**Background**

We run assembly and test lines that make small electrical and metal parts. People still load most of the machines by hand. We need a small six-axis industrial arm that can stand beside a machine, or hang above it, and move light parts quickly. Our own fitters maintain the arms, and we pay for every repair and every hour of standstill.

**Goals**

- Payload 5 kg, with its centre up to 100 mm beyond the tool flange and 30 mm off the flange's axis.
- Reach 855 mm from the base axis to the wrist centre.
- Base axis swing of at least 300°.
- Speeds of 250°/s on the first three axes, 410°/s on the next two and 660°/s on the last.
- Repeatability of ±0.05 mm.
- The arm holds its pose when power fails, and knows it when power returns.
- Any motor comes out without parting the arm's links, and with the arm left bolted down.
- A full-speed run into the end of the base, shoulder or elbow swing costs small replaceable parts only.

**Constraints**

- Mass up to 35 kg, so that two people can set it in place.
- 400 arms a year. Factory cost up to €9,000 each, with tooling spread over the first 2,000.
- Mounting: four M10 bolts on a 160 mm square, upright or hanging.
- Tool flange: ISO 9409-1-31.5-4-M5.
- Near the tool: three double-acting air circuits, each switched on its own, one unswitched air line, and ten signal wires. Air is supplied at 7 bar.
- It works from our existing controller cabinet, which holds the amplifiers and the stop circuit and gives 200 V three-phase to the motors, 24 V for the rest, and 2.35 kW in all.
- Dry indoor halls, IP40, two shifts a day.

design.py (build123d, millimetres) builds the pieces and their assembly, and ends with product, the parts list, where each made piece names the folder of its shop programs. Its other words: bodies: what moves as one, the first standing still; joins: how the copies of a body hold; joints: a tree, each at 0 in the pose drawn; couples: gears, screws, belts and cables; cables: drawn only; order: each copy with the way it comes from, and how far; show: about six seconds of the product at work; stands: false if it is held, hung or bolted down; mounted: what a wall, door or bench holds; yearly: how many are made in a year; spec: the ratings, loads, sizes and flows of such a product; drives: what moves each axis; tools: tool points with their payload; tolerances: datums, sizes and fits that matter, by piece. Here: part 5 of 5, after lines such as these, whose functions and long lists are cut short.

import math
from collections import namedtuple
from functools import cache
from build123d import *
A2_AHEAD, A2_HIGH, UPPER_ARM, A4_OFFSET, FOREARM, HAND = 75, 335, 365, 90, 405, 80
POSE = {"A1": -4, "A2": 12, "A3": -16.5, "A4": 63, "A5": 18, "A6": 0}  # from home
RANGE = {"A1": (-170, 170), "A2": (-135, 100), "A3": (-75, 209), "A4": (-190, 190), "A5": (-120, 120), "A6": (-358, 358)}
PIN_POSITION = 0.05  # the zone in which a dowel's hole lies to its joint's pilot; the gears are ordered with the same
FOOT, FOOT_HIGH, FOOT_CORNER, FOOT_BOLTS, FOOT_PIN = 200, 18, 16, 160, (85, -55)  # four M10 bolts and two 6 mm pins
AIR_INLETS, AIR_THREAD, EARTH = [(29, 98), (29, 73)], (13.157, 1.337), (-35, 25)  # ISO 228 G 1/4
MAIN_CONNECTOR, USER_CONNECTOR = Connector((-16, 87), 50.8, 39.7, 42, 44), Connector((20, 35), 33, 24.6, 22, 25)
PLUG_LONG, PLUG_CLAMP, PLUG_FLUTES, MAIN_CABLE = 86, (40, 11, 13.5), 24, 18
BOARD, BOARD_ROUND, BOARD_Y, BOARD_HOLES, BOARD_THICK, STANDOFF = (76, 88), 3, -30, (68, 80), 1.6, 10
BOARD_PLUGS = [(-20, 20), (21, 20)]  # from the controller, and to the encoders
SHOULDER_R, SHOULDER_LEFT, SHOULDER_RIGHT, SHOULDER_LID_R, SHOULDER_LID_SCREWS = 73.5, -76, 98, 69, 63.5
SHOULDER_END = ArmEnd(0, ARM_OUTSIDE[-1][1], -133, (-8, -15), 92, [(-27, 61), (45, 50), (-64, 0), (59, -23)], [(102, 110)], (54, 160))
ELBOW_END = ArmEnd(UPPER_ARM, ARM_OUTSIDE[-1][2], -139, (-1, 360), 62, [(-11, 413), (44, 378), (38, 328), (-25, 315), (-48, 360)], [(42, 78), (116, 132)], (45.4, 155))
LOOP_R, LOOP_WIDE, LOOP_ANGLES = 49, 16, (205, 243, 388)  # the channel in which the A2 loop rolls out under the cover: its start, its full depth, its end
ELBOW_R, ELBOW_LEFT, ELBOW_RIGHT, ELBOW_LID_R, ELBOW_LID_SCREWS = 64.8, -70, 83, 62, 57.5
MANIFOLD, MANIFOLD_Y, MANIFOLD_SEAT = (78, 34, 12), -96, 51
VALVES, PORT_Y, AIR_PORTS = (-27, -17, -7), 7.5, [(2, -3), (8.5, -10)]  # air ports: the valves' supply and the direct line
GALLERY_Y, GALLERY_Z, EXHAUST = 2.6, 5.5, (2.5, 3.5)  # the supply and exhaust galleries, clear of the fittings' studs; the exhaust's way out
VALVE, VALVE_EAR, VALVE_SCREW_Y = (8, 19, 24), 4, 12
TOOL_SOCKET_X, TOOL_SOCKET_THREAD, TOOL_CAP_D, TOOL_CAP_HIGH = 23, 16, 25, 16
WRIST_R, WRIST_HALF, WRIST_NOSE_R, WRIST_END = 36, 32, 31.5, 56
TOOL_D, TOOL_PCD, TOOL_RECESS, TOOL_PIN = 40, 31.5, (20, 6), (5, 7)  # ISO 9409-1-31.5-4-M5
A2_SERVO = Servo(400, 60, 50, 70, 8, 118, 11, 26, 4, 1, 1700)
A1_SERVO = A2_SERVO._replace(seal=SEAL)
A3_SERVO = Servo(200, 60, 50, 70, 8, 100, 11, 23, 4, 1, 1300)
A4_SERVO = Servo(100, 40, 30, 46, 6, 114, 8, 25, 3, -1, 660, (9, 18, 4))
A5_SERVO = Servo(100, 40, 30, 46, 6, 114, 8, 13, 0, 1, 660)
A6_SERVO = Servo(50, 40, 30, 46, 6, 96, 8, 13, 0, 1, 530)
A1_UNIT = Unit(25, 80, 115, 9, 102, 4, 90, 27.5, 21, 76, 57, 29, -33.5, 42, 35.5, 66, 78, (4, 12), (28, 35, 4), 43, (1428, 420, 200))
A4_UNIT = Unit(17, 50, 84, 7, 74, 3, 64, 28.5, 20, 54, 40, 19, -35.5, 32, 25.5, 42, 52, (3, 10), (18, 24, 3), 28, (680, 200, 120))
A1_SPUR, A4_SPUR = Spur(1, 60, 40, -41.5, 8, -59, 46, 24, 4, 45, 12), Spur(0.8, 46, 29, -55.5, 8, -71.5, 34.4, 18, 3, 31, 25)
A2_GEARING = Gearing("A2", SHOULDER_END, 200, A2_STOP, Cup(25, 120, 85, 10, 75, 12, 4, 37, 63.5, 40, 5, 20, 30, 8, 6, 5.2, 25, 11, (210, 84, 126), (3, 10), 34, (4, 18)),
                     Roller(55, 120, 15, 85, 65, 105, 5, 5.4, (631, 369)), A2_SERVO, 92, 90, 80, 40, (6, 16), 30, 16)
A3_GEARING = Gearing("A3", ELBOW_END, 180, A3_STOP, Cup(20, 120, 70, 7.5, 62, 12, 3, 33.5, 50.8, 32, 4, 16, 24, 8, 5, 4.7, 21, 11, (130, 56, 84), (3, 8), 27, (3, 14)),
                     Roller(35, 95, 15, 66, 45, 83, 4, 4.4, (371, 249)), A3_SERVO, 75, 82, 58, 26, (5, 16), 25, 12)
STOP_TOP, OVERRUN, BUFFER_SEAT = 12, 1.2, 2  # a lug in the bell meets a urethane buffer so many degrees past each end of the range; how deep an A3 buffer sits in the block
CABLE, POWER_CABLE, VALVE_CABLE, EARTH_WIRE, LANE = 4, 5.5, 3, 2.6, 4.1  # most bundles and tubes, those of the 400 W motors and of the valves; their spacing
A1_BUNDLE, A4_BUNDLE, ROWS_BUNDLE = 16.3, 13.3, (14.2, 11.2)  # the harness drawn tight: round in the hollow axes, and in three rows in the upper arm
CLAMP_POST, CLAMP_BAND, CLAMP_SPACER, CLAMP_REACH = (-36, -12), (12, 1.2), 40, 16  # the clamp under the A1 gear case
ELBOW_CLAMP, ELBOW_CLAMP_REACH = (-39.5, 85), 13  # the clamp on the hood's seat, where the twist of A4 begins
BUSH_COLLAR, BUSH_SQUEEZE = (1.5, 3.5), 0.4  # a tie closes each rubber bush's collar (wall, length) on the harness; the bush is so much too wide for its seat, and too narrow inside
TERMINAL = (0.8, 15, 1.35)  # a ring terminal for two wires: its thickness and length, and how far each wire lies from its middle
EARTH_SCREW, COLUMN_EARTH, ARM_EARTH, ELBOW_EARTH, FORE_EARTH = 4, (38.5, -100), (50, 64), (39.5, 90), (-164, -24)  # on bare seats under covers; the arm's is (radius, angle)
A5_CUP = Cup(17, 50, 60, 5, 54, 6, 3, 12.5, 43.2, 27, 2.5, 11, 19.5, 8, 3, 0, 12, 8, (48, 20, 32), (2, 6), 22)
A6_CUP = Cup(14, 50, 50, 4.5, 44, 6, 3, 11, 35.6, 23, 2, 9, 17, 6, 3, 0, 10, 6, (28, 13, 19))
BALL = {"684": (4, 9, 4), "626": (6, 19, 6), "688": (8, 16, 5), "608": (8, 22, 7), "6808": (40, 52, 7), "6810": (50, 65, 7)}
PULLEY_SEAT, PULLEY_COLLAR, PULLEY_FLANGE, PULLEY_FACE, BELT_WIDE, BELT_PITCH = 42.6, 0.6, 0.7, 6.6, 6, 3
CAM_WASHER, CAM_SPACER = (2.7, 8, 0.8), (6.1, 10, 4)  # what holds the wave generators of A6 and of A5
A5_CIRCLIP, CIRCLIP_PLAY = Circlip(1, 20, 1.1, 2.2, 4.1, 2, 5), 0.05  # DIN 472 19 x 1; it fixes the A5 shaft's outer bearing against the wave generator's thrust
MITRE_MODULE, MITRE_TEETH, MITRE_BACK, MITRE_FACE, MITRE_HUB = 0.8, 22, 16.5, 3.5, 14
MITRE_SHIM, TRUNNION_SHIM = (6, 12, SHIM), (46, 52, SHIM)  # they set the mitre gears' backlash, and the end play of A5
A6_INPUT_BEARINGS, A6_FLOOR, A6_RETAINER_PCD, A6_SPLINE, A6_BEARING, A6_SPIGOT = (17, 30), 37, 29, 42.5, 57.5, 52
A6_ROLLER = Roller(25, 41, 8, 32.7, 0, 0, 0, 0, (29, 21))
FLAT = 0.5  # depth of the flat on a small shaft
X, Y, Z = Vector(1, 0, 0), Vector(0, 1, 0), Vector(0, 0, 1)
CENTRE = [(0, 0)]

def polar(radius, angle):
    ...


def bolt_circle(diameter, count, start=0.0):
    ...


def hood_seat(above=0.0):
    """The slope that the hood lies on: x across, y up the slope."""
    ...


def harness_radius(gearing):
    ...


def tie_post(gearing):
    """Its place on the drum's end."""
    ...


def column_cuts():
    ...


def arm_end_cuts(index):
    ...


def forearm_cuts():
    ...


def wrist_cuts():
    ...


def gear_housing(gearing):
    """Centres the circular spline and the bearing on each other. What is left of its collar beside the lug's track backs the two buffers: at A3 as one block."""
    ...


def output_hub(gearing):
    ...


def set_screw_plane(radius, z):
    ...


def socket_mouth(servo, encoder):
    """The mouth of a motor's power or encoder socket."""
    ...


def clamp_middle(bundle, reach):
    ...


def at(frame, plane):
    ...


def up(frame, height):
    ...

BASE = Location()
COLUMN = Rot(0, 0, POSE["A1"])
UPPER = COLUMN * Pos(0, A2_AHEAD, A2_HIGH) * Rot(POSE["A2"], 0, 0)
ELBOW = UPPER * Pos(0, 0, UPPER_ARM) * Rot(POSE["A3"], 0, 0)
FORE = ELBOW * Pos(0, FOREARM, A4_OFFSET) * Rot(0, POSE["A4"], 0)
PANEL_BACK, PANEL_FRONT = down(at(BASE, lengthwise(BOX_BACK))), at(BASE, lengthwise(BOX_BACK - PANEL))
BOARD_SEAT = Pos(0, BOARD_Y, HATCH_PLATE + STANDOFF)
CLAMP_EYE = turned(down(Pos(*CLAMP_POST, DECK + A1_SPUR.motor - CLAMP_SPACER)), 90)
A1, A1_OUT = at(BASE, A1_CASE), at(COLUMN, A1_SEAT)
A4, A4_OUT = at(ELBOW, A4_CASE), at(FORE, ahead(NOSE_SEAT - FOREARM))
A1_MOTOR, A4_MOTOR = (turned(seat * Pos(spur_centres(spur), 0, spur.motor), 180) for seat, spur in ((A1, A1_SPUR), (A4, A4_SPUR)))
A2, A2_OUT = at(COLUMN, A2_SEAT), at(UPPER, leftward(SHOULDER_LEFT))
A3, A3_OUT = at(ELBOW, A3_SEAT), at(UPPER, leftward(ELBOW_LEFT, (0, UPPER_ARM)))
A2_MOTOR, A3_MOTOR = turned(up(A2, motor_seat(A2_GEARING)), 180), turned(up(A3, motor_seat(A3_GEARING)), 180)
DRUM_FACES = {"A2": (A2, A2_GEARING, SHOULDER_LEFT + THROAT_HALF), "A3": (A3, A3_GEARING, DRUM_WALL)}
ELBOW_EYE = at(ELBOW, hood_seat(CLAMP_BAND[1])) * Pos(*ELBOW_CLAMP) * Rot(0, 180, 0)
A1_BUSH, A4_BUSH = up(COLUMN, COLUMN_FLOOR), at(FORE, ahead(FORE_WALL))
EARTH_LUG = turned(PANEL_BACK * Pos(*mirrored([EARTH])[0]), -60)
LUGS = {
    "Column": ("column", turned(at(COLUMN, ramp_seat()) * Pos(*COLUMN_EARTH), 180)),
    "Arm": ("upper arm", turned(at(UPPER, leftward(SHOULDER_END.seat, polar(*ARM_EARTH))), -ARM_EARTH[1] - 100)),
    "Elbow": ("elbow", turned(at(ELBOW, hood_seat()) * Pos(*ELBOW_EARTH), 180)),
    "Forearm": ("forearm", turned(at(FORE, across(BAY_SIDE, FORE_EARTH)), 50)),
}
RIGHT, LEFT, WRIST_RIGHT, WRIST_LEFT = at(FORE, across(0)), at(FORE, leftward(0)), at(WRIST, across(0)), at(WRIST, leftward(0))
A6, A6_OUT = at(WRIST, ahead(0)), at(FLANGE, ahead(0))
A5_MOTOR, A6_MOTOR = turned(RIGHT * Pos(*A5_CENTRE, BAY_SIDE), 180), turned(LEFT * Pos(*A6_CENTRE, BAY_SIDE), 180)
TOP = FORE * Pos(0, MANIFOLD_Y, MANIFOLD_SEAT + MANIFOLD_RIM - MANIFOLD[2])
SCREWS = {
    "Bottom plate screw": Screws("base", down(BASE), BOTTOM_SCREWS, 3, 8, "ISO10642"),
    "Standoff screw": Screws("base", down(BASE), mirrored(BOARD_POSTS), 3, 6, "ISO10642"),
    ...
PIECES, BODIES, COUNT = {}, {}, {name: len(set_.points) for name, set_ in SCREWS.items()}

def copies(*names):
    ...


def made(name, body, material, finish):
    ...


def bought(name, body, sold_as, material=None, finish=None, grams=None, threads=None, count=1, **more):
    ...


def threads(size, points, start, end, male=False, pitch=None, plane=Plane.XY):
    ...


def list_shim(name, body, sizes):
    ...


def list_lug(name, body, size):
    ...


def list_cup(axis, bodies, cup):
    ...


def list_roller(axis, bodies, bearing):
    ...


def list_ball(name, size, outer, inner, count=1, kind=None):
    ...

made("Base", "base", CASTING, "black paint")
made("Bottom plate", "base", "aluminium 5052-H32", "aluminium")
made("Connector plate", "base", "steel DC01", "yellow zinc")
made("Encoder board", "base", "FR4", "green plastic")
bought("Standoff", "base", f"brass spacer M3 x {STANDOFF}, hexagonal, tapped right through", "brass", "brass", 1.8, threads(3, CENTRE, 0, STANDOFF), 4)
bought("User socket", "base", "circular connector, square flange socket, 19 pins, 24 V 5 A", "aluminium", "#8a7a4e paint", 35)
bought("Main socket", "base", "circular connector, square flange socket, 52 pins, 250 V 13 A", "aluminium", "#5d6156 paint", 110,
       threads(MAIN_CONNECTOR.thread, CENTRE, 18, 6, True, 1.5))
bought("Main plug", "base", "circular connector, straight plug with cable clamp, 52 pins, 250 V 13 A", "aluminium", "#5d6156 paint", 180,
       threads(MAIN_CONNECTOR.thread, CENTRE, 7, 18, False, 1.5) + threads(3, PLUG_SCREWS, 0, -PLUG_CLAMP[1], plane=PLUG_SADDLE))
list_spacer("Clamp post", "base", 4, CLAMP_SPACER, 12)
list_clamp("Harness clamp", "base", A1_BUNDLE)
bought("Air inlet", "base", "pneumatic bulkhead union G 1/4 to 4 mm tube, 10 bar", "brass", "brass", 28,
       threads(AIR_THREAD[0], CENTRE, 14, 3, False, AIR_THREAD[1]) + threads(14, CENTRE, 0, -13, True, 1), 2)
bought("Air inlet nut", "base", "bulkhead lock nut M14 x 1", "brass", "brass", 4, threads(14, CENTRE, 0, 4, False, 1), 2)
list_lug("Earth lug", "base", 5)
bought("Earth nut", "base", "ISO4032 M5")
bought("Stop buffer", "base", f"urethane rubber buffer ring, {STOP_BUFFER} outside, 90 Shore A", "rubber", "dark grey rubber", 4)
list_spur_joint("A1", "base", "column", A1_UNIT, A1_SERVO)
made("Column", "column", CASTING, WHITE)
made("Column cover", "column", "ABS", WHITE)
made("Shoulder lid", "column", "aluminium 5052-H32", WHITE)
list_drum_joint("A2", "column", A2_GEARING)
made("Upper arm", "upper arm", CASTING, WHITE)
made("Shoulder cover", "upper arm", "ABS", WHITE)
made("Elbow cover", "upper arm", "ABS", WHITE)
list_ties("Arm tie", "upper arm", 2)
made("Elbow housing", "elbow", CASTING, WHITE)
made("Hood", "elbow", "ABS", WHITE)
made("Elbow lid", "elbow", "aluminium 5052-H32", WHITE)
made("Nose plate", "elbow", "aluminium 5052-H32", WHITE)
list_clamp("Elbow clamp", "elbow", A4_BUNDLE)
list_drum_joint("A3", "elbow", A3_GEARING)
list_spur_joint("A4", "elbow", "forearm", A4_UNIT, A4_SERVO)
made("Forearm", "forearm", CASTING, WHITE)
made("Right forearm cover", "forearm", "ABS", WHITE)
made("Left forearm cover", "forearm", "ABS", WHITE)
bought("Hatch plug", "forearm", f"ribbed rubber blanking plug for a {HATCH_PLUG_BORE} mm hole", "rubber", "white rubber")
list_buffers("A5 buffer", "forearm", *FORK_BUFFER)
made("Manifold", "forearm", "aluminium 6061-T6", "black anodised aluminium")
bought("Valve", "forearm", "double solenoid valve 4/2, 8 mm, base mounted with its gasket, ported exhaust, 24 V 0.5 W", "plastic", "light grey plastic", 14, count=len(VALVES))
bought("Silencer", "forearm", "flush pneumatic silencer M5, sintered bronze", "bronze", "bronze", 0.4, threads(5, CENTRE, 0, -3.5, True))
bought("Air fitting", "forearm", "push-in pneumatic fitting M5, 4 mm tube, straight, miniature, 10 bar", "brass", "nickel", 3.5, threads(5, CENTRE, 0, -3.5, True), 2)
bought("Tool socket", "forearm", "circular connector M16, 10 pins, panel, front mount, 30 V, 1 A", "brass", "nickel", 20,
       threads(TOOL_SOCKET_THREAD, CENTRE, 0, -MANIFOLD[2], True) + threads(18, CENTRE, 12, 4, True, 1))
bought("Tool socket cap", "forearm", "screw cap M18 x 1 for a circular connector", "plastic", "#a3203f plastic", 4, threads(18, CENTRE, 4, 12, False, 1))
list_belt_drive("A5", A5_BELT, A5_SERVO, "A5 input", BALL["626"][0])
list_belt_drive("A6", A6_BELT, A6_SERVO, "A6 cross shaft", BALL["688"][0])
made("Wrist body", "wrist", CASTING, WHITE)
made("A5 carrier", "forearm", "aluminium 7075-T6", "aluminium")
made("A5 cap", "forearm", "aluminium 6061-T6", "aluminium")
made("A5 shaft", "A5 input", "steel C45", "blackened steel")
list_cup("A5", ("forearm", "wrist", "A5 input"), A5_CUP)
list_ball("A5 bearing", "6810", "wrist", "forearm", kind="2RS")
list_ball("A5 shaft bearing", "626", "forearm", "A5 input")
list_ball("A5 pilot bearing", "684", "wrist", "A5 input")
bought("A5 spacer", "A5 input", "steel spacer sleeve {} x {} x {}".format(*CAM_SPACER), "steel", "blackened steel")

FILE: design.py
bought("A5 circlip", "forearm", "bore circlip DIN 472 {} x {}, groove {} x {}".format(BALL["626"][1], *A5_CIRCLIP), "spring steel", "blackened spring steel", 0.8)
made("Trunnion", "wrist", "aluminium 7075-T6", "aluminium")
made("Trunnion retainer", "forearm", "steel DC01", "zinc steel")
list_ball("Trunnion bearing", "6808", "forearm", "wrist", kind="2RS")
list_shim("Trunnion shim", "forearm", TRUNNION_SHIM)

made("Cross shaft", "A6 cross shaft", "steel C45", "blackened steel")
made("A6 shaft", "A6 input", "steel C45", "blackened steel")
for part, body in (("Cross", "A6 cross shaft"), ("Input", "A6 input")):
    bought(f"{part} mitre gear", body, f"mitre gear, module {MITRE_MODULE}, {MITRE_TEETH} teeth, D-bore 6, hardened", "alloy steel", "blackened steel", 10,
           threads(3, CENTRE, MITRE_HUB / 2, 3 - FLAT, plane=set_screw_plane(0, MITRE_BACK - 3)))
    list_shim(f"{part} mitre shim", body, MITRE_SHIM)
list_ball("Cross shaft bearing", "688", "wrist", "A6 cross shaft", 2, "2Z C3")  # both rings are pressed, which takes up the wider clearance
list_ball("A6 shaft bearing", "608", "wrist", "A6 input", 2)
made("Input retainer", "wrist", "steel DC01", "zinc steel")
list_cup("A6", ("wrist", "flange", "A6 input"), A6_CUP)
bought("A6 shaft washer", "A6 input", "large washer DIN9021 M2.5, {1} x {2}".format(*CAM_WASHER), "steel", "zinc steel")
list_roller("A6", ("wrist", "flange"), A6_ROLLER)
made("A6 housing", "wrist", "aluminium 7075-T6", "black anodised aluminium")
made("A6 cap", "wrist", "aluminium 7075-T6", "black anodised aluminium")
made("Clamp disc", "flange", "steel C45", "blackened steel")
made("Tool flange", "flange", "alloy steel 42CrMo4", "nickel")

for link, (body, _) in LUGS.items():
    list_lug(f"{link} earth lug", body, EARTH_SCREW)
for screw_name, set_ in SCREWS.items():
    seen = "cover" in screw_name or "lid" in screw_name or set_.standard == "ISO7380" or screw_name in ("Hood screw", "Stop screw")
    bought(screw_name, set_.body, f"{set_.standard} M{set_.size}x{set_.length:g}", finish="zinc steel" if seen else "blackened steel", count=len(set_.points))


def point(frame, *local):
    return [round(v, 4) for v in (frame * Pos(*local)).position]


def way(frame, *local):
    return [round(v, 6) for v in (frame * Pos(*(local or (0, 0, 1)))).position - frame.position]


def hinge(name, on, moves, frame, axis=(0, 0, 1)):
    joint = {"name": name, "type": "hinge", "on": on, "moves": moves, "at": point(frame, 0, 0, 0), "axis": way(frame, *axis)}
    return {**joint, "range": [limit - POSE[name] for limit in RANGE[name]]} if name in RANGE else joint


def couple(follows, drive, between, **how):
    return {"follows": follows, "drive": drive, "between": copies(*between), **how}


def put(names, frame=BASE, travel=0, direction=1):
    """From where the frame's z points, or from the other side."""
    step = {"put": copies(*([names] if isinstance(names, str) else names))}
    return {**step, "from": way(frame, 0, 0, direction), "travel": travel} if travel else step


def drive_in(name, travel=60):
    return put(name, SCREWS[name].seat, travel)


def group(name, *steps):
    return {"group": name, "steps": list(steps)}


def rings(name, which=1):
    return [f"{name} outer ring-{which}", f"{name} inner ring-{which}"]


def servo_parts(axis):
    return [f"{axis} {part}" for part in ("stator", "brake", "encoder", "rotor", "motor seal") if f"{axis} {part}" in PIECES]


def spur_groups(axis, seat):
    return [
        group(f"{axis} unit", put([f"{axis} unit {part}" for part in ("housing", "output", "input")]), put(f"{axis} dowel", seat, 20), put(f"{axis} gear", seat, 40, -1),
              drive_in(f"{axis} gear screw")),
        group(f"{axis} case", put(f"{axis} gear case"), put(f"{axis} tube seal", seat, 40), put(f"{axis} O-ring", seat, 20, -1), put(f"{axis} grease nipple", seat, 20, -1),
              drive_in(f"{axis} grease plug")),
        group(f"{axis} drive", put(servo_parts(axis)), put(f"{axis} pinion", seat, 40), drive_in(f"{axis} pinion set screw"), put(f"@{axis} case", seat, 50),
              drive_in(f"{axis} motor screw", 140)),
    ]


def tube_steps(axis, seat):
    return [group(f"{axis} tube", put(f"{axis} cable tube"), put(f"{axis} tube O-ring", seat, 110, -1)), put(f"@{axis} tube", seat, 110)]


def drum_steps(axis, seat):
    """The flexspline goes in with hub and bearing, whose screws fix the housing; then come the circular spline and, last, the wave generator, in plain view from the motor's side."""
    u, v = tie_post(DRUM_FACES[axis][1])
    return [
        {"put": copies(f"{axis} tie post"), "path": [way(seat, 0, 0, -20), way(seat, -u / 2, -v / 2, 0), way(seat, 0, 0, -160)]},
        group(f"{axis} output", put(f"{axis} hub"), put(f"{axis} arm dowel", seat, 20), put(f"{axis} flexspline dowel", seat, 20, -1), put(rings(f"{axis} bearing"), seat, 30, -1),
              put(f"{axis} flexspline", seat, 20, -1), drive_in(f"{axis} flexspline screw")),
        group(f"{axis} housing", put(f"{axis} gear housing"), put(f"{axis} spline dowel", seat, 20, -1)),
        put(f"@{axis} housing", seat, 70), put(f"@{axis} output", seat, 80), drive_in(f"{axis} bearing screw"),
        put(f"{axis} buffer", seat, 30), put(f"{axis} sleeve", seat, 50), put(f"{axis} circular spline", seat, 180, -1), put(f"{axis} wave generator", seat, 180, -1),
        group(f"{axis} plate", put(f"{axis} motor plate"), put(f"{axis} shaft seal", seat, 30), put(f"{axis} O-ring", seat, 20)),
        put(f"@{axis} plate", seat, 180, -1), drive_in(f"{axis} spline screw", 190), put(servo_parts(axis), seat, 180, -1), drive_in(f"{axis} motor screw", 170),
        put(f"{axis} shaft washer", seat, 70), drive_in(f"{axis} shaft screw", 80), put(f"{axis} hub plug", seat, 30),
    ]


def arm_steps(axis, seat):
    return [put(f"{axis} clamp ring", seat, 80), drive_in(f"{axis} arm screw", 80)]


def wrist_motor_steps(axis, side):
    return [
        group(f"{axis} drive", put(f"{axis} motor plate"), put(servo_parts(axis), side, 30, -1), drive_in(f"{axis} motor screw", 130), put(f"{axis} driver", side, 20),
              drive_in(f"{axis} driver set screw")),
        put(f"@{axis} drive", side, 150),
        {"put": copies(f"{axis} belt"), "in_place": "wound"},  # slipped over the flanges while the motor is still loose
        put(f"{axis} plate washer", side, 20), drive_in(f"{axis} plate screw"),
    ]


def cover_steps(cover, screw):
    return [put(cover, SCREWS[screw].seat, 60), drive_in(screw)]


ORDER = [
    put("Base"), *spur_groups("A1", A1),
    put("@A1 unit", A1, 70), drive_in("A1 unit screw"), put("@A1 drive", A1, 190, -1), drive_in("A1 case screw", 190), *tube_steps("A1", A1),
    put("Clamp post", CLAMP_EYE, 30), put("Harness clamp", CLAMP_EYE, 30), drive_in("Clamp screw", 30),
    drive_in("Stop screw"), put("Stop buffer", BASE, 30),
    put("Column", BASE, 40), drive_in("A1 output screw", 220), put("A1 bush", BASE, 220), *drum_steps("A2", A2),
    group("arm", put("Upper arm"), *[{"put": [tape], "in_place": "wound"} for tape in copies("A2 liner", "A3 liner")]), put("@arm", A2, 60), *arm_steps("A2", A2),
    group("elbow", put("Elbow housing"), *drum_steps("A3", A3), *spur_groups("A4", A4), put("@A4 unit", A4, 80), drive_in("A4 unit screw"),
          {"put": ["@A4 drive"], "path": [way(ELBOW, 0, -36, 0), way(ELBOW, 0, 0, 9), way(ELBOW, 0, -220, 0)]},
          drive_in("A4 case screw", 240), *tube_steps("A4", A4), *cover_steps("Nose plate", "Nose plate screw")),
    put("@elbow", A3, 60, -1), *arm_steps("A3", A3),
    put("Forearm", A4, 30), drive_in("A4 output screw", 240), put("A4 bush", A4, 240), put("Hatch plug", A4, 130), put("A5 buffer", A4, 130),
    group("wrist", put("Wrist body"), put(rings("A5 bearing"), RIGHT, 30), put(rings("A5 pilot bearing"), RIGHT, 30), put("A5 flexspline dowel", RIGHT, 30),
          group("A6 input", put("A6 shaft"), put(rings("A6 shaft bearing"), A6, 25, -1), put(rings("A6 shaft bearing", 2), A6, 25), put("Input mitre shim", A6, 20, -1),
                put("Input mitre gear", A6, 20, -1), drive_in("Input mitre set screw")),
          put("@A6 input", A6, 60), put("Input retainer", A6, 30), drive_in("Input retainer screw"), put("A6 wave generator", A6, 25),
          put("A6 shaft washer", A6, 25), drive_in("A6 shaft screw"),
          group("A6 gear", put("A6 housing"), put(rings("A6 bearing"), A6, 20), put("A6 cap", A6, 20), put("Tool flange", A6, 30), put("Clamp disc", A6, 25, -1),
                put("A6 flexspline", A6, 25, -1), drive_in("A6 flexspline screw"), put("A6 circular spline", A6, 20, -1), drive_in("A6 spline screw")),
          put("@A6 gear", A6, 30), drive_in("Ring screw")),
    put("@wrist", A4, 110), put("A5 carrier", RIGHT, 50), drive_in("Carrier screw"), put("A5 flexspline", RIGHT, 45), drive_in("A5 flexspline screw"),
    put("A5 circular spline", RIGHT, 35),
    group("A5 bearing cap", put("A5 cap"), put(rings("A5 shaft bearing"), RIGHT, 30, -1), put("A5 circlip", RIGHT, 30, -1)),
    group("A5 input", put("A5 shaft"), put("A5 wave generator", RIGHT, 30), put("A5 spacer", RIGHT, 30), put("@A5 bearing cap", RIGHT, 30),
          put("A5 pulley", RIGHT, 20), drive_in("A5 pulley set screw")),
    put("@A5 input", RIGHT, 40), drive_in("A5 cap screw"),
    group("trunnion", put("Cross shaft"), put(rings("Cross shaft bearing"), LEFT, 40), put("Trunnion", LEFT, 40), put(rings("Cross shaft bearing", 2), LEFT, 25),
          put("Cross mitre shim", LEFT, 20, -1), put("Cross mitre gear", LEFT, 20, -1), drive_in("Cross mitre set screw"), put("A6 pulley", LEFT, 20), drive_in("A6 pulley set screw"),
          put(rings("Trunnion bearing"), LEFT, 25)),
    put("@trunnion", LEFT, 50), drive_in("Trunnion screw"), put("Trunnion shim", LEFT, 20), put("Trunnion retainer", LEFT, 20), drive_in("Trunnion retainer screw"),
    *wrist_motor_steps("A5", RIGHT), *wrist_motor_steps("A6", LEFT),
    group("manifold", put("Manifold"), drive_in("Gallery plug"), put("Air fitting", TOP, 20, -1), put("Valve", TOP, 20, -1), drive_in("Valve screw"),
          put("Silencer", TOP, 20), put("Tool socket", TOP, 30), put("Tool socket cap", TOP, 20)),
    put("@manifold", TOP, 40), drive_in("Manifold screw"),
    group("board", put("Bottom plate"), put("Standoff", BASE, 20), drive_in("Standoff screw"), put("Encoder board", BASE, 20), drive_in("Board screw")),
    put("@board", BASE, 40, -1), drive_in("Bottom plate screw"),
    group("panel", put("Connector plate"), put(["Main socket", "User socket"], PANEL_FRONT, 30), drive_in("Socket screw"), put("Air inlet", PANEL_FRONT, 30),
          put("Air inlet nut", PANEL_BACK, 30), drive_in("Earth screw"), put("Earth lug", PANEL_BACK, 20), put("Earth nut", PANEL_BACK, 20)),
    put("@panel", PANEL_FRONT, 40), drive_in("Connector plate screw"), put("Main plug", PANEL_FRONT, 30), drive_in("Plug screw"),
    *[{"put": [tie], "in_place": "tied"} for tie in copies("A1 tie", "A2 tie", "Arm tie", "A3 tie", "A4 tie")], put("Elbow clamp", ELBOW_EYE, 30, -1), drive_in("Elbow clamp screw"),
    *[step for link, (_, lug) in LUGS.items() for step in (put(f"{link} earth lug", lug, 30), drive_in(f"{link} earth screw"))],
    *cover_steps("Column cover", "Column cover screw"), *cover_steps("Shoulder lid", "Shoulder lid screw"), *cover_steps("Shoulder cover", "Shoulder cover screw"),
    *cover_steps("Elbow cover", "Elbow cover screw"), *cover_steps("Elbow lid", "Elbow lid screw"), *cover_steps("Hood", "Hood screw"),
    *cover_steps("Right forearm cover", "Right cover screw"), *cover_steps("Left forearm cover", "Left cover screw"),
]

PRESSED = [
    ("A2 shaft seal", "A2 motor plate"), ("A3 shaft seal", "A3 motor plate"), ("A1 tube seal", "A1 gear case"), ("A4 tube seal", "A4 gear case"),
    ("Hatch plug", "Forearm"), ("A1 bush", "Column"), ("A4 bush", "Forearm"), ("Stop buffer", "Stop screw"), ("A5 buffer", "Forearm"),
    ("A1 dowel", "A1 unit output"), ("A4 dowel", "A4 unit output"), ("A5 flexspline dowel", "Wrist body"),
    *[(f"{axis} {part} dowel", f"{axis} hub") for axis in DRUM_FACES for part in ("arm", "flexspline")],
    *[(f"{axis} spline dowel", f"{axis} gear housing") for axis in DRUM_FACES],
    ("Trunnion bearing inner ring", "Trunnion"), ("A5 shaft bearing inner ring", "A5 shaft"),
    ("A5 pilot bearing outer ring", "Wrist body"), ("Cross shaft bearing outer ring", "Trunnion"), ("Cross shaft bearing inner ring", "Cross shaft"),
    ("A6 shaft bearing inner ring", "A6 shaft"),
]
GLUED = [  # the two bearings of A5 are set in medium retaining compound, which cures once the wrist hangs in both cheeks, so that they are in line
    ("A5 bearing outer ring", "Wrist body"), ("Trunnion bearing outer ring", "Forearm"),
    ("A2 buffer", "A2 gear housing"), ("A3 buffer", "A3 gear housing"), ("A2 liner", "Upper arm"), ("A3 liner", "Upper arm"),
]
SNAPPED = [("A5 circlip", "A5 cap")]
TIED = [("A2 tie", "A2 tie post"), ("A3 tie", "A3 tie post"), ("A2 tie", "A2 sleeve"), ("A3 tie", "A3 sleeve"), ("Arm tie", "Upper arm"), ("A1 tie", "A1 bush"), ("A4 tie", "A4 bush")]
PINNED = {
    "Column": column_cuts(), "Upper arm": arm_end_cuts(0) + arm_end_cuts(1), "Forearm": forearm_cuts(), "Wrist body": wrist_cuts(),
    **{f"{gearing.axis} {name}": piece(gearing).cuts for gearing in (A2_GEARING, A3_GEARING) for name, piece in (("gear housing", gear_housing), ("hub", output_hub))},
}


def pin_positions(cuts):
    """Two diamond pins go in only if the line through their holes passes close to the pilot's axis."""
    return {"features": [{"at": list(cut.plane.from_local_coords((*spot, -1.5))), "size": "H7", "position": PIN_POSITION}
                         for cut in cuts if cut.name.lower().endswith("dowels") for spot in cut.points]}


def move(seconds, **from_home):
    return {"move": {axis: angle - POSE[axis] for axis, angle in from_home.items()}, "seconds": seconds}


def via(body, frame, spot, heading):
    return [body, point(frame, *spot), way(frame, *Vector(heading).normalized())]


def station(body, frame, spot, heading, side, pack):
    """A place that the harness passes; the pack gives each line's place there, along side and across it."""
    heading = Vector(heading).normalized()
    side = (Vector(side) - heading * heading.dot(Vector(side))).normalized()
    return {line: via(body, frame, Vector(spot) + side * u + heading.cross(side) * v, heading) for line, (u, v) in pack.items()}


def in_lanes(spots, shift=0.0):
    return {line: ((u + shift) * LANE, v * LANE) for line, (u, v) in zip([*LINES, "earth"], spots)}


LINES = ["valves", "tool", "encoders", "A6", "A3", "A4", "A5", "valve air", "direct air"]
ROUND_A1 = {**dict(zip(LINES, bolt_circle(A1_BUNDLE - CABLE, 9))), "earth": (2.8, 0), "A2": (-1.25, 0), "A1": (-14.4, 0), "board": (-24.6, 0)}  # the last two only run beside it
ROUND_A4 = {**dict(zip(LINES[:4] + LINES[6:], bolt_circle(A4_BUNDLE - CABLE, 7))), "earth": (0, 0)}
TWO_ROWS = in_lanes([(2, 0.37), *[(1.15 - k, 0.5) for k in range(4)], *[(k - 1.85, -0.5) for k in range(4)], (2, -0.37)])
THREE_ROWS = in_lanes([(1.1, 0), (1, 0.87), (0, 0.87), (-1, 0.87), (-1.5, 0), (-0.5, 0), (-1, -0.87), (0, -0.87), (1, -0.87), (0.4, 0)], 0.25)

def in_loop(z, angle, radius, x, heading, pack=THREE_ROWS, twist=0):
    """A station in the chamber round one of the upper arm's cups; heading: (round the cup, along x, outward)."""
    out = Vector(0, *polar(1, angle))
    along = sum((axis * part for axis, part in zip((X.cross(out), X, out), heading)), Vector())
    return station("upper arm", UPPER, Vector(x, 0, z) + out * radius, along, out.rotate(Axis((0, 0, 0), along), twist), pack)


def in_slot(body, frame, axis, gearing, x, heading):
    out, radius = Vector(0, *polar(1, gearing.slot)), harness_radius(gearing)
    bowed = {line: (u, v + heading * u**2 / (2 * radius)) for line, (u, v) in TWO_ROWS.items()}
    return station(body, frame, Vector(x, *axis) + out * radius, X * heading, X.cross(out), bowed)


def lane(stations, line):
    return [stop[line] for stop in stations]


def backward(stops):
    return [[body, spot, [-v for v in heading]] for body, spot, heading in stops[::-1]]


def into(body, motor, servo, encoder, aside=0.0):
    """The straight end of a cable in a motor's socket; the encoder's takes the line in and the line out."""
    mouth, heading = socket_mouth(servo, encoder) + Y * aside, Z * -servo.opens
    return [via(body, motor, mouth + heading * reach, heading) for reach in (-6, 4)]


def out_of(*socket):
    return backward(into(*socket, True, LANE / 2))


def into_lug(body, lug, side):
    _, long, aside = TERMINAL
    return [via(body, lug, (x, side * aside, 2), -X) for x in (long + 1, long - 5)]


def from_panel(spot, aside=(0, 0)):
    return [via("base", PANEL_FRONT, (spot[0] + aside[0] * LANE, spot[1] + aside[1] * LANE, -12), -Z)]


def cable(*stretches, d=CABLE, finish="black rubber"):
    return {"d": d, "finish": finish, "through": [stop for stretch in stretches for stop in stretch]}


def earth_wire(*stretches):
    return cable(*stretches, d=EARTH_WIRE, finish="#6a9a2a rubber")


SHOULDER_AXIS, INTO = (A2_AHEAD, A2_HIGH), -LANE / 2
CLAMPED = clamp_middle(A1_BUNDLE, CLAMP_REACH)
BIGHT_Z = point(CLAMP_EYE, *CLAMPED)[2]
# a bight of 120 mm lets the connector plate swing aside, so that the cells and the board are changed with the robot bolted down
FROM_MAIN = [station("base", BASE, (8, -94, BIGHT_Z), (0.8, 0.6, 0), Z, ROUND_A1)]
IN_BASE = [
    *[station("base", BASE, (*spot, BIGHT_Z), heading, Z, ROUND_A1) for spot, heading in (((44, -62), Y), ((16, -36), -X), ((-42, -42), -X), ((-65, -19), Y))],
    *[station("base", CLAMP_EYE, Vector(CLAMPED) + Y * end * CLAMP_BAND[0] / 2, -Y, -Z, ROUND_A1) for end in (1, -1)],
]
THROUGH_A1 = [station("base", BASE, (0, 0, 128), Z, -X, ROUND_A1), station("column", A1_BUSH, (0, 0, BUSH_COLLAR[1] + 1), Z, -X, ROUND_A1)]
# at A2 and A3 the harness rolls in a U between two ties; the U's bend moves half as far as the joint, and stays clear of both ties over the whole range
PAST_A2 = [
    *[in_slot("column", COLUMN, SHOULDER_AXIS, A2_GEARING, x, -1) for x in (SHOULDER_LEFT + 26, SHOULDER_LEFT - 10)],
    in_loop(0, 248, 56, -98.5, (1, 0.1, -0.1), TWO_ROWS), in_loop(0, 270, 52, -96.5, (1, -0.1), twist=15), in_loop(0, 287, 51.5, -95, (1, 0)),
    in_loop(0, 314, 50, -118.7, (0, -1)), *[in_loop(0, angle, LOOP_R, -142.4, (-1, 0)) for angle in (287, 246)], in_loop(0, 219, LOOP_R, -128.7, (-1, 1)),
    in_loop(0, 195, 50.5, -120.2, (-1, 0)), in_loop(0, *SHOULDER_END.tie[::-1], -120.2, (-1, 0)),
]
PAST_A3 = [
    *[station("upper arm", UPPER, spot, heading, -Y, THREE_ROWS) for spot, heading in (((-117, -8, 95), (0, 0.35, 1)), ((-118, 8, 190), Z), ((-122, -8, 292), (0, -0.45, 1)))],
    in_loop(UPPER_ARM, 195, 46, -126, (-1, 0)), in_loop(UPPER_ARM, *ELBOW_END.tie[::-1], -126.2, (-1, 0)),
    *[in_loop(UPPER_ARM, angle, 45, -127.5, (-1, 0), TWO_ROWS) for angle in (110, 72, 35)], in_loop(UPPER_ARM, 7, 45, -107.5, (0, 1), TWO_ROWS),
    in_loop(UPPER_ARM, 35, 45, -87.5, (1, 0), TWO_ROWS), in_loop(UPPER_ARM, 75, 45, -91, (1, -0.2), TWO_ROWS), in_loop(UPPER_ARM, 127, 49, -106, (1, 0, 0.15), TWO_ROWS, -10),
    *[in_slot("elbow", ELBOW, (0, 0), A3_GEARING, x, 1) for x in (ELBOW_LEFT - STOP_TOP, ELBOW_LEFT + 23)],
]
IN_ELBOW = [station("elbow", ELBOW, (-20, -40, 32), (0.3, 0.55, 0.78), X, THREE_ROWS)]
THROUGH_A4 = [
    *[station("elbow", ELBOW_EYE, Vector(clamp_middle(A4_BUNDLE, ELBOW_CLAMP_REACH)) + Y * end * CLAMP_BAND[0] / 2, Y, X, ROUND_A4) for end in (-1, 1)],
    station("elbow", ELBOW, (0, 128, A4_OFFSET), Y, -X, ROUND_A4), *[station("forearm", A4_BUSH, (0, 0, z), Z, polar(1, 120), ROUND_A4) for z in (-8, BUSH_COLLAR[1])],
]
TO_ELBOW = IN_BASE + THROUGH_A1 + PAST_A2 + PAST_A3
TO_FOREARM = TO_ELBOW + IN_ELBOW + THROUGH_A4
MAIN, BOARD_TOP = MAIN_CONNECTOR.at, BOARD_THICK + 6
VALVE_LEAD, VALVE_FAN = 0.9, Vector(VALVES[1], MANIFOLD_Y - 12, 0.5)  # where the valves' bundle parts into its seven wires
VALVE_PINS = [(x, y) for x in VALVES for y in (6.5, 2.5)] + [(VALVES[1], 4.5)]  # six coils, and their common


def to_panel(x, y, low):
    """Between the two wrist motors, and up to the manifold."""
    return [via("forearm", FORE, (x, MANIFOLD_Y + y - 15, 0.5), Y), via("forearm", FORE, (x, MANIFOLD_Y + y, 15.5), Z), via("forearm", TOP, (x, y, low), Z)]


def to_valve(x, y):
    return [via("forearm", TOP, (x, y, -VALVE[2]), Z)]


def through_web(aside):
    """From the harness's side of the shoulder's web out to the arm's earth terminal."""
    return lane([in_loop(0, sum(SHOULDER_END.windows[0]) / 2, 52 + aside * TERMINAL[2], -129.5, (-1, -1.1), {"earth": (0, 0)})], "earth") + into_lug(*LUGS["Arm"], aside)


# Supply, all from the controller, whose amplifiers guard against overload and whose two-channel stop circuit cuts the motors and drops the brakes:
#   200 V three-phase, one amplifier and one line a motor: A1 and A2 2.8 A (8.4 peak), A3 1.6 A (4.8), A4 and A5 0.9 A (2.7), A6 0.6 A (1.8)
#   24 V 0.3 A lifts each brake and 12 V holds it (1.8 W), on a pair of its own in the motor's line
#   earth: one chain of 2.5 mm2 from the main socket over the base's M5 stud to a screw on column, upper arm, elbow housing and forearm, and a wire in each motor's line
#   24 V 0.2 A to the encoder board, whose fused converter gives the six encoders 5.2 V 0.6 A; that and the serial line run from encoder to encoder
#   3.6 V from the board's three lithium cells, each behind a diode and all behind 100 ohms, which holds the count when the robot is off;
#     line in and line out are crimped into the same contacts, so that pulling one encoder's plug cuts off no other
#   24 V through the user socket, each wire fused with 1 A in the controller: ten wires to the tool socket, and seven to the six 0.5 W valve coils
#   air, 7 bar: one tube to the valves, whose exhaust leaves by the silencer in the manifold's top, and one to the direct outlet
# Inside the robot a line is no jacketed cable but a loose bunch of fine-stranded single wires, 600 V thin-wall ETFE, greased so that each bends by itself:
#   A1 and A2 six of 0.75 mm2 (D1.6), A3 to A6 six of 0.5 mm2 (D1.3), tool ten and valves seven of 0.25 mm2 (D0.9), encoders six of 0.34 mm2 (D1.1) in twisted pairs;
#   the two rolling bends, R24 at A2 and R20 at A3, are at least 13 diameters of a motor's wire, and the air tubes (4 x 2.5, PU, R10 allowed) lie on their outside
# Each line ends in a keyed plug, and where it twists or rolls the harness runs in a braided sleeve; neither is drawn
CABLES = [
    cable([via("base", PANEL_FRONT, (*MAIN, PLUG_LONG - 30), Z), via("base", PANEL_FRONT, (*MAIN, PLUG_LONG + 5), Z),
           via("base", BASE, (MAIN[0], -400, MAIN_CABLE / 2), -Y)], d=MAIN_CABLE),
    cable(from_panel(MAIN, (-1, -2.5)), lane(FROM_MAIN + IN_BASE[:2], "A1"), [via("base", BASE, (-9.5, -10, 80), Y)], into("base", A1_MOTOR, A1_SERVO, False), d=POWER_CABLE),
    cable(from_panel(MAIN, (0, 0)), lane(FROM_MAIN + IN_BASE + THROUGH_A1, "A2"), [via("column", COLUMN, (14, 26, 320), (0.5, 0.4, 0.75))],
          into("column", A2_MOTOR, A2_SERVO, False), d=POWER_CABLE),
    cable(from_panel(MAIN, (0.5, -1.5)), lane(FROM_MAIN + TO_ELBOW, "A3"), into("elbow", A3_MOTOR, A3_SERVO, False)),
    cable(from_panel(MAIN, (-0.5, -1.3)), lane(FROM_MAIN + TO_ELBOW + IN_ELBOW, "A4"), into("elbow", A4_MOTOR, A4_SERVO, False)),
    cable(from_panel(MAIN, (-1.3, -0.5)), lane(FROM_MAIN + TO_FOREARM, "A5"), [via("forearm", FORE, (-0.5, -153, 15.5), (-0.35, 0, 0.9))], into("forearm", A5_MOTOR, A5_SERVO, False)),
    cable(from_panel(MAIN, (1.3, -0.5)), lane(FROM_MAIN + TO_FOREARM, "A6"), [via("forearm", FORE, (-2.5, -146, -13.5), (0.15, 0.45, -0.85))],
          into("forearm", A6_MOTOR, A6_SERVO, False)),
    cable(from_panel(MAIN, (1, -2.5)), lane(FROM_MAIN + IN_BASE[:2], "board"), [via("base", BOARD_SEAT, (*BOARD_PLUGS[0], z), -Z) for z in (BOARD_TOP + 8, BOARD_TOP)],
          finish="grey rubber"),
    cable([via("base", BOARD_SEAT, (*BOARD_PLUGS[1], BOARD_TOP), Z), via("base", BASE, (17, -1.5, 62), (-0.5, 0.75, 0.3))], into("base", A1_MOTOR, A1_SERVO, True, INTO),
          finish="grey rubber"),
    cable(out_of("base", A1_MOTOR, A1_SERVO), [via("base", BASE, spot, heading) for spot, heading in (((-8, 2, 58), (-1, -0.4, 0)), ((-58, 0, 47), -X), ((-73, 1, 62), Z))],
          lane(IN_BASE[-2:] + THROUGH_A1, "encoders"), [via("column", COLUMN, (20, 24, 318), (0.5, 0.4, 0.75))],
          into("column", A2_MOTOR, A2_SERVO, True, INTO), finish="grey rubber"),
    cable(out_of("column", A2_MOTOR, A2_SERVO), lane(PAST_A2 + PAST_A3, "encoders"), into("elbow", A3_MOTOR, A3_SERVO, True, INTO), finish="grey rubber"),
    cable(out_of("elbow", A3_MOTOR, A3_SERVO), [via("elbow", ELBOW, (18, -36, 28), (-0.5, 0.2, 0.85))], into("elbow", A4_MOTOR, A4_SERVO, True, INTO), finish="grey rubber"),
    cable(out_of("elbow", A4_MOTOR, A4_SERVO), [via("elbow", ELBOW, (-9, -4, 76), (-0.9, -0.1, 0.1))], lane(THROUGH_A4, "encoders"),
          [via("forearm", FORE, (-19, -151, 10), (-0.85, 0.1, 0.45))], into("forearm", A5_MOTOR, A5_SERVO, True, INTO), finish="grey rubber"),
    cable(out_of("forearm", A5_MOTOR, A5_SERVO), [via("forearm", FORE, (-17, -155, 16.5), (1, 0, -0.25)), via("forearm", FORE, (12, -149, -7.5), (0.65, 0.35, -0.65))],
          into("forearm", A6_MOTOR, A6_SERVO, True, INTO), finish="grey rubber"),
    cable(from_panel(USER_CONNECTOR.at, (0, -0.5)), lane(TO_FOREARM, "tool"), to_panel(TOOL_SOCKET_X, 0, -8)),
    cable(from_panel(USER_CONNECTOR.at, (0, 0.5)), lane(TO_FOREARM, "valves"), [via("forearm", FORE, VALVE_FAN, Y)], d=VALVE_CABLE),
    *[cable([via("forearm", FORE, VALVE_FAN + Vector(u, 0, v), Y)], to_valve(*pin), d=VALVE_LEAD, finish="red rubber" if pin[1] > 5 else "white rubber" if pin[1] < 3 else "black rubber")
      for pin, (u, v) in zip(VALVE_PINS, bolt_circle(2 * VALVE_LEAD, 6, 180) + CENTRE)],
    *[cable(backward(to_valve(VALVES[1] + side, 4.5)), [via("forearm", TOP, ((x + VALVES[1] + side) / 2, 4.5, -VALVE[2] - 4.5), X * side)], to_valve(x, 4.5), d=VALVE_LEAD)
      for x, side in ((VALVES[0], -1), (VALVES[2], 1))],
    *[cable(from_panel(inlet), lane(TO_FOREARM, line), to_panel(*port, -6), finish="blue plastic") for inlet, port, line in zip(AIR_INLETS, AIR_PORTS, LINES[-2:])],
    earth_wire(from_panel(MAIN, (-1.5, -3.4)), [via("base", BASE, (-18, -114, 60), (0.2, -0.15, -1))], into_lug("base", EARTH_LUG, 1)),
    earth_wire(backward(into_lug("base", EARTH_LUG, -1)), [via("base", BASE, (-13, -116, 60), (0.1, 0.3, 1))], lane(FROM_MAIN + IN_BASE + THROUGH_A1, "earth"),
               [via("column", COLUMN, (2, -30, 290), (0.2, -0.3, 1))], into_lug(*LUGS["Column"], 1)),
    earth_wire(backward(into_lug(*LUGS["Column"], -1)), lane(PAST_A2, "earth"), through_web(-1)),
    earth_wire(backward(through_web(1)), [via("upper arm", UPPER, (-118, -27, 62), (0.1, 0.2, 1))], lane(PAST_A3 + IN_ELBOW, "earth"), into_lug(*LUGS["Elbow"], 1)),
    earth_wire(backward(into_lug(*LUGS["Elbow"], -1)), [via("elbow", at(ELBOW, hood_seat()), (-8, 64, -6), -X)], lane(THROUGH_A4, "earth"),
               [via("forearm", FORE, (17.5, -148, 1), (1, 0.15, 0))], into_lug(*LUGS["Forearm"], 1)),
]

product = {
    "name": "Six-axis industrial arm, 5 kg, 855 mm",
    "yearly": 400,
    "pieces": PIECES,
    "bodies": BODIES,
    "joins": [[copy, f"{seat}-1", how] for pairs, how in ((PRESSED, "press"), (GLUED, "glue"), (SNAPPED, "snap"), (TIED, "tie")) for name, seat in pairs for copy in copies(name)],
    "joints": [
        hinge("A1", "base", "column", A1), hinge("A2", "column", "upper arm", A2, (0, 0, -1)), hinge("A3", "upper arm", "elbow", A3, (0, 0, -1)),
        hinge("A4", "elbow", "forearm", A4), hinge("A5", "forearm", "wrist", RIGHT), hinge("A6", "wrist", "flange", up(A6, A6_BEARING)),
        hinge("A1 input", "base", "A1 input", A1), hinge("A1 motor", "base", "A1 motor", A1_MOTOR),
        hinge("A2 motor", "column", "A2 motor", A2_MOTOR, (0, 0, -1)), hinge("A3 motor", "elbow", "A3 motor", A3_MOTOR, (0, 0, -1)),
        hinge("A4 input", "elbow", "A4 input", A4), hinge("A4 motor", "elbow", "A4 motor", A4_MOTOR),
        hinge("A5 input", "forearm", "A5 input", up(RIGHT, PULLEY_SEAT)), hinge("A5 motor", "forearm", "A5 motor", A5_MOTOR),
        hinge("A6 input", "wrist", "A6 input", up(A6, A6_FLOOR)), hinge("A6 cross shaft", "wrist", "A6 cross shaft", up(LEFT, WRIST_HALF)),
        hinge("A6 motor", "forearm", "A6 motor", A6_MOTOR),
    ],
    "couples": [
        couple("A1 input", "A1", ("A1 unit input", "A1 unit output"), ratio=-A1_UNIT.ratio, unit=True),
        couple("A1 motor", "A1 input", ("A1 pinion", "A1 gear"), ratio=-A1_SPUR.teeth / A1_SPUR.pinion),
        couple("A2 motor", "A2", ("A2 wave generator", "A2 flexspline"), ratio=-A2_GEARING.cup.ratio, unit=True),
        couple("A3 motor", "A3", ("A3 wave generator", "A3 flexspline"), ratio=A3_GEARING.cup.ratio, unit=True),  # the motor rides on the link that it moves
        couple("A4 input", "A4", ("A4 unit input", "A4 unit output"), ratio=-A4_UNIT.ratio, unit=True),
        couple("A4 motor", "A4 input", ("A4 pinion", "A4 gear"), ratio=-A4_SPUR.teeth / A4_SPUR.pinion),
        couple("A5 input", "A5", ("A5 wave generator", "A5 flexspline"), ratio=-A5_CUP.ratio, unit=True),
        couple("A5 motor", "A5 input", ("A5 driver", "A5 pulley"), belt="A5 belt-1"),
        couple("A6 input", "A6", ("A6 wave generator", "A6 flexspline"), ratio=-A6_CUP.ratio, unit=True),
        couple("A6 cross shaft", "A6 input", ("Cross mitre gear", "Input mitre gear"), ratio=-1),
        couple("A6 motor", "A6 cross shaft", ("A6 driver", "A6 pulley"), belt="A6 belt-1"),  # the cross shaft's bearings turn with A5, so this motor follows A5 too
    ],
    "drives": [  # the motor's torque times the ratio, less the gears' losses, and no more than the strain wave gear bears, on average and at its peak
        {"joint": axis, "by": copies(f"{axis} stator", f"{axis} rotor"), "rated": rated, "peak": peak, "speed": speed, "brake": True, **more}
        for axis, rated, peak, speed, more in (("A1", 82, 178, 250, {}), ("A2", 114, 217, 250, {}), ("A3", 57, 113, 250, {}), ("A4", 15, 34, 410, {}),
                                               ("A5", 16, 23, 410, {}), ("A6", 4.8, 12, 660, {"with": "A5"}))
    ],
    "tools": [{"on": "Tool flange-1", "at": point(A6_OUT, 0, 0, HAND), "payload_kg": 5}],  # with its centre up to 100 mm beyond the flange
    "tolerances": {name: pin_positions(cuts) for name, cuts in PINNED.items()},
    "cables": CABLES,
    "order": ORDER,
    "show": [
        move(1.2, A1=-85, A2=-35, A3=5, A4=0, A5=-60, A6=0), move(0.6, A2=-52, A3=2, A5=-40), move(0.6, A2=-20, A3=15, A5=-85),
        move(1.5, A1=90, A2=10, A3=20, A4=-130, A5=45, A6=200), move(1, A2=-50, A3=0, A4=0, A5=-40, A6=-170), move(1.2, **POSE),
    ],
    "stands": False,
    "mounted": ["Base-1"],

    "spec": {"grams": 29000, "volts": 200, "watts": 2350, "ip": 40,  # the volts are the motors'; brakes, valves and the board take 24
             "flows": [{"of": "air", "bar": 7, "in": point(TOP, *AIR_PORTS[1], -2), "out": point(TOP, *AIR_PORTS[1], MANIFOLD[2] - 3), "bore": 2.4},
                       {"of": "air", "bar": 7, "in": point(TOP, *AIR_PORTS[0], -2), "out": point(TOP, VALVES[0], -GALLERY_Y, -2), "bore": 1.8},
                       {"of": "air", "bar": 7, "in": point(TOP, VALVES[0], GALLERY_Y, -2), "out": point(TOP, *EXHAUST, MANIFOLD[2] - 2), "bore": 1.8}],
             "mates": [["Tool flange-1", f"PCD {TOOL_PCD}"], ["Base-1", f"holes {FOOT_BOLTS}"]]},
}
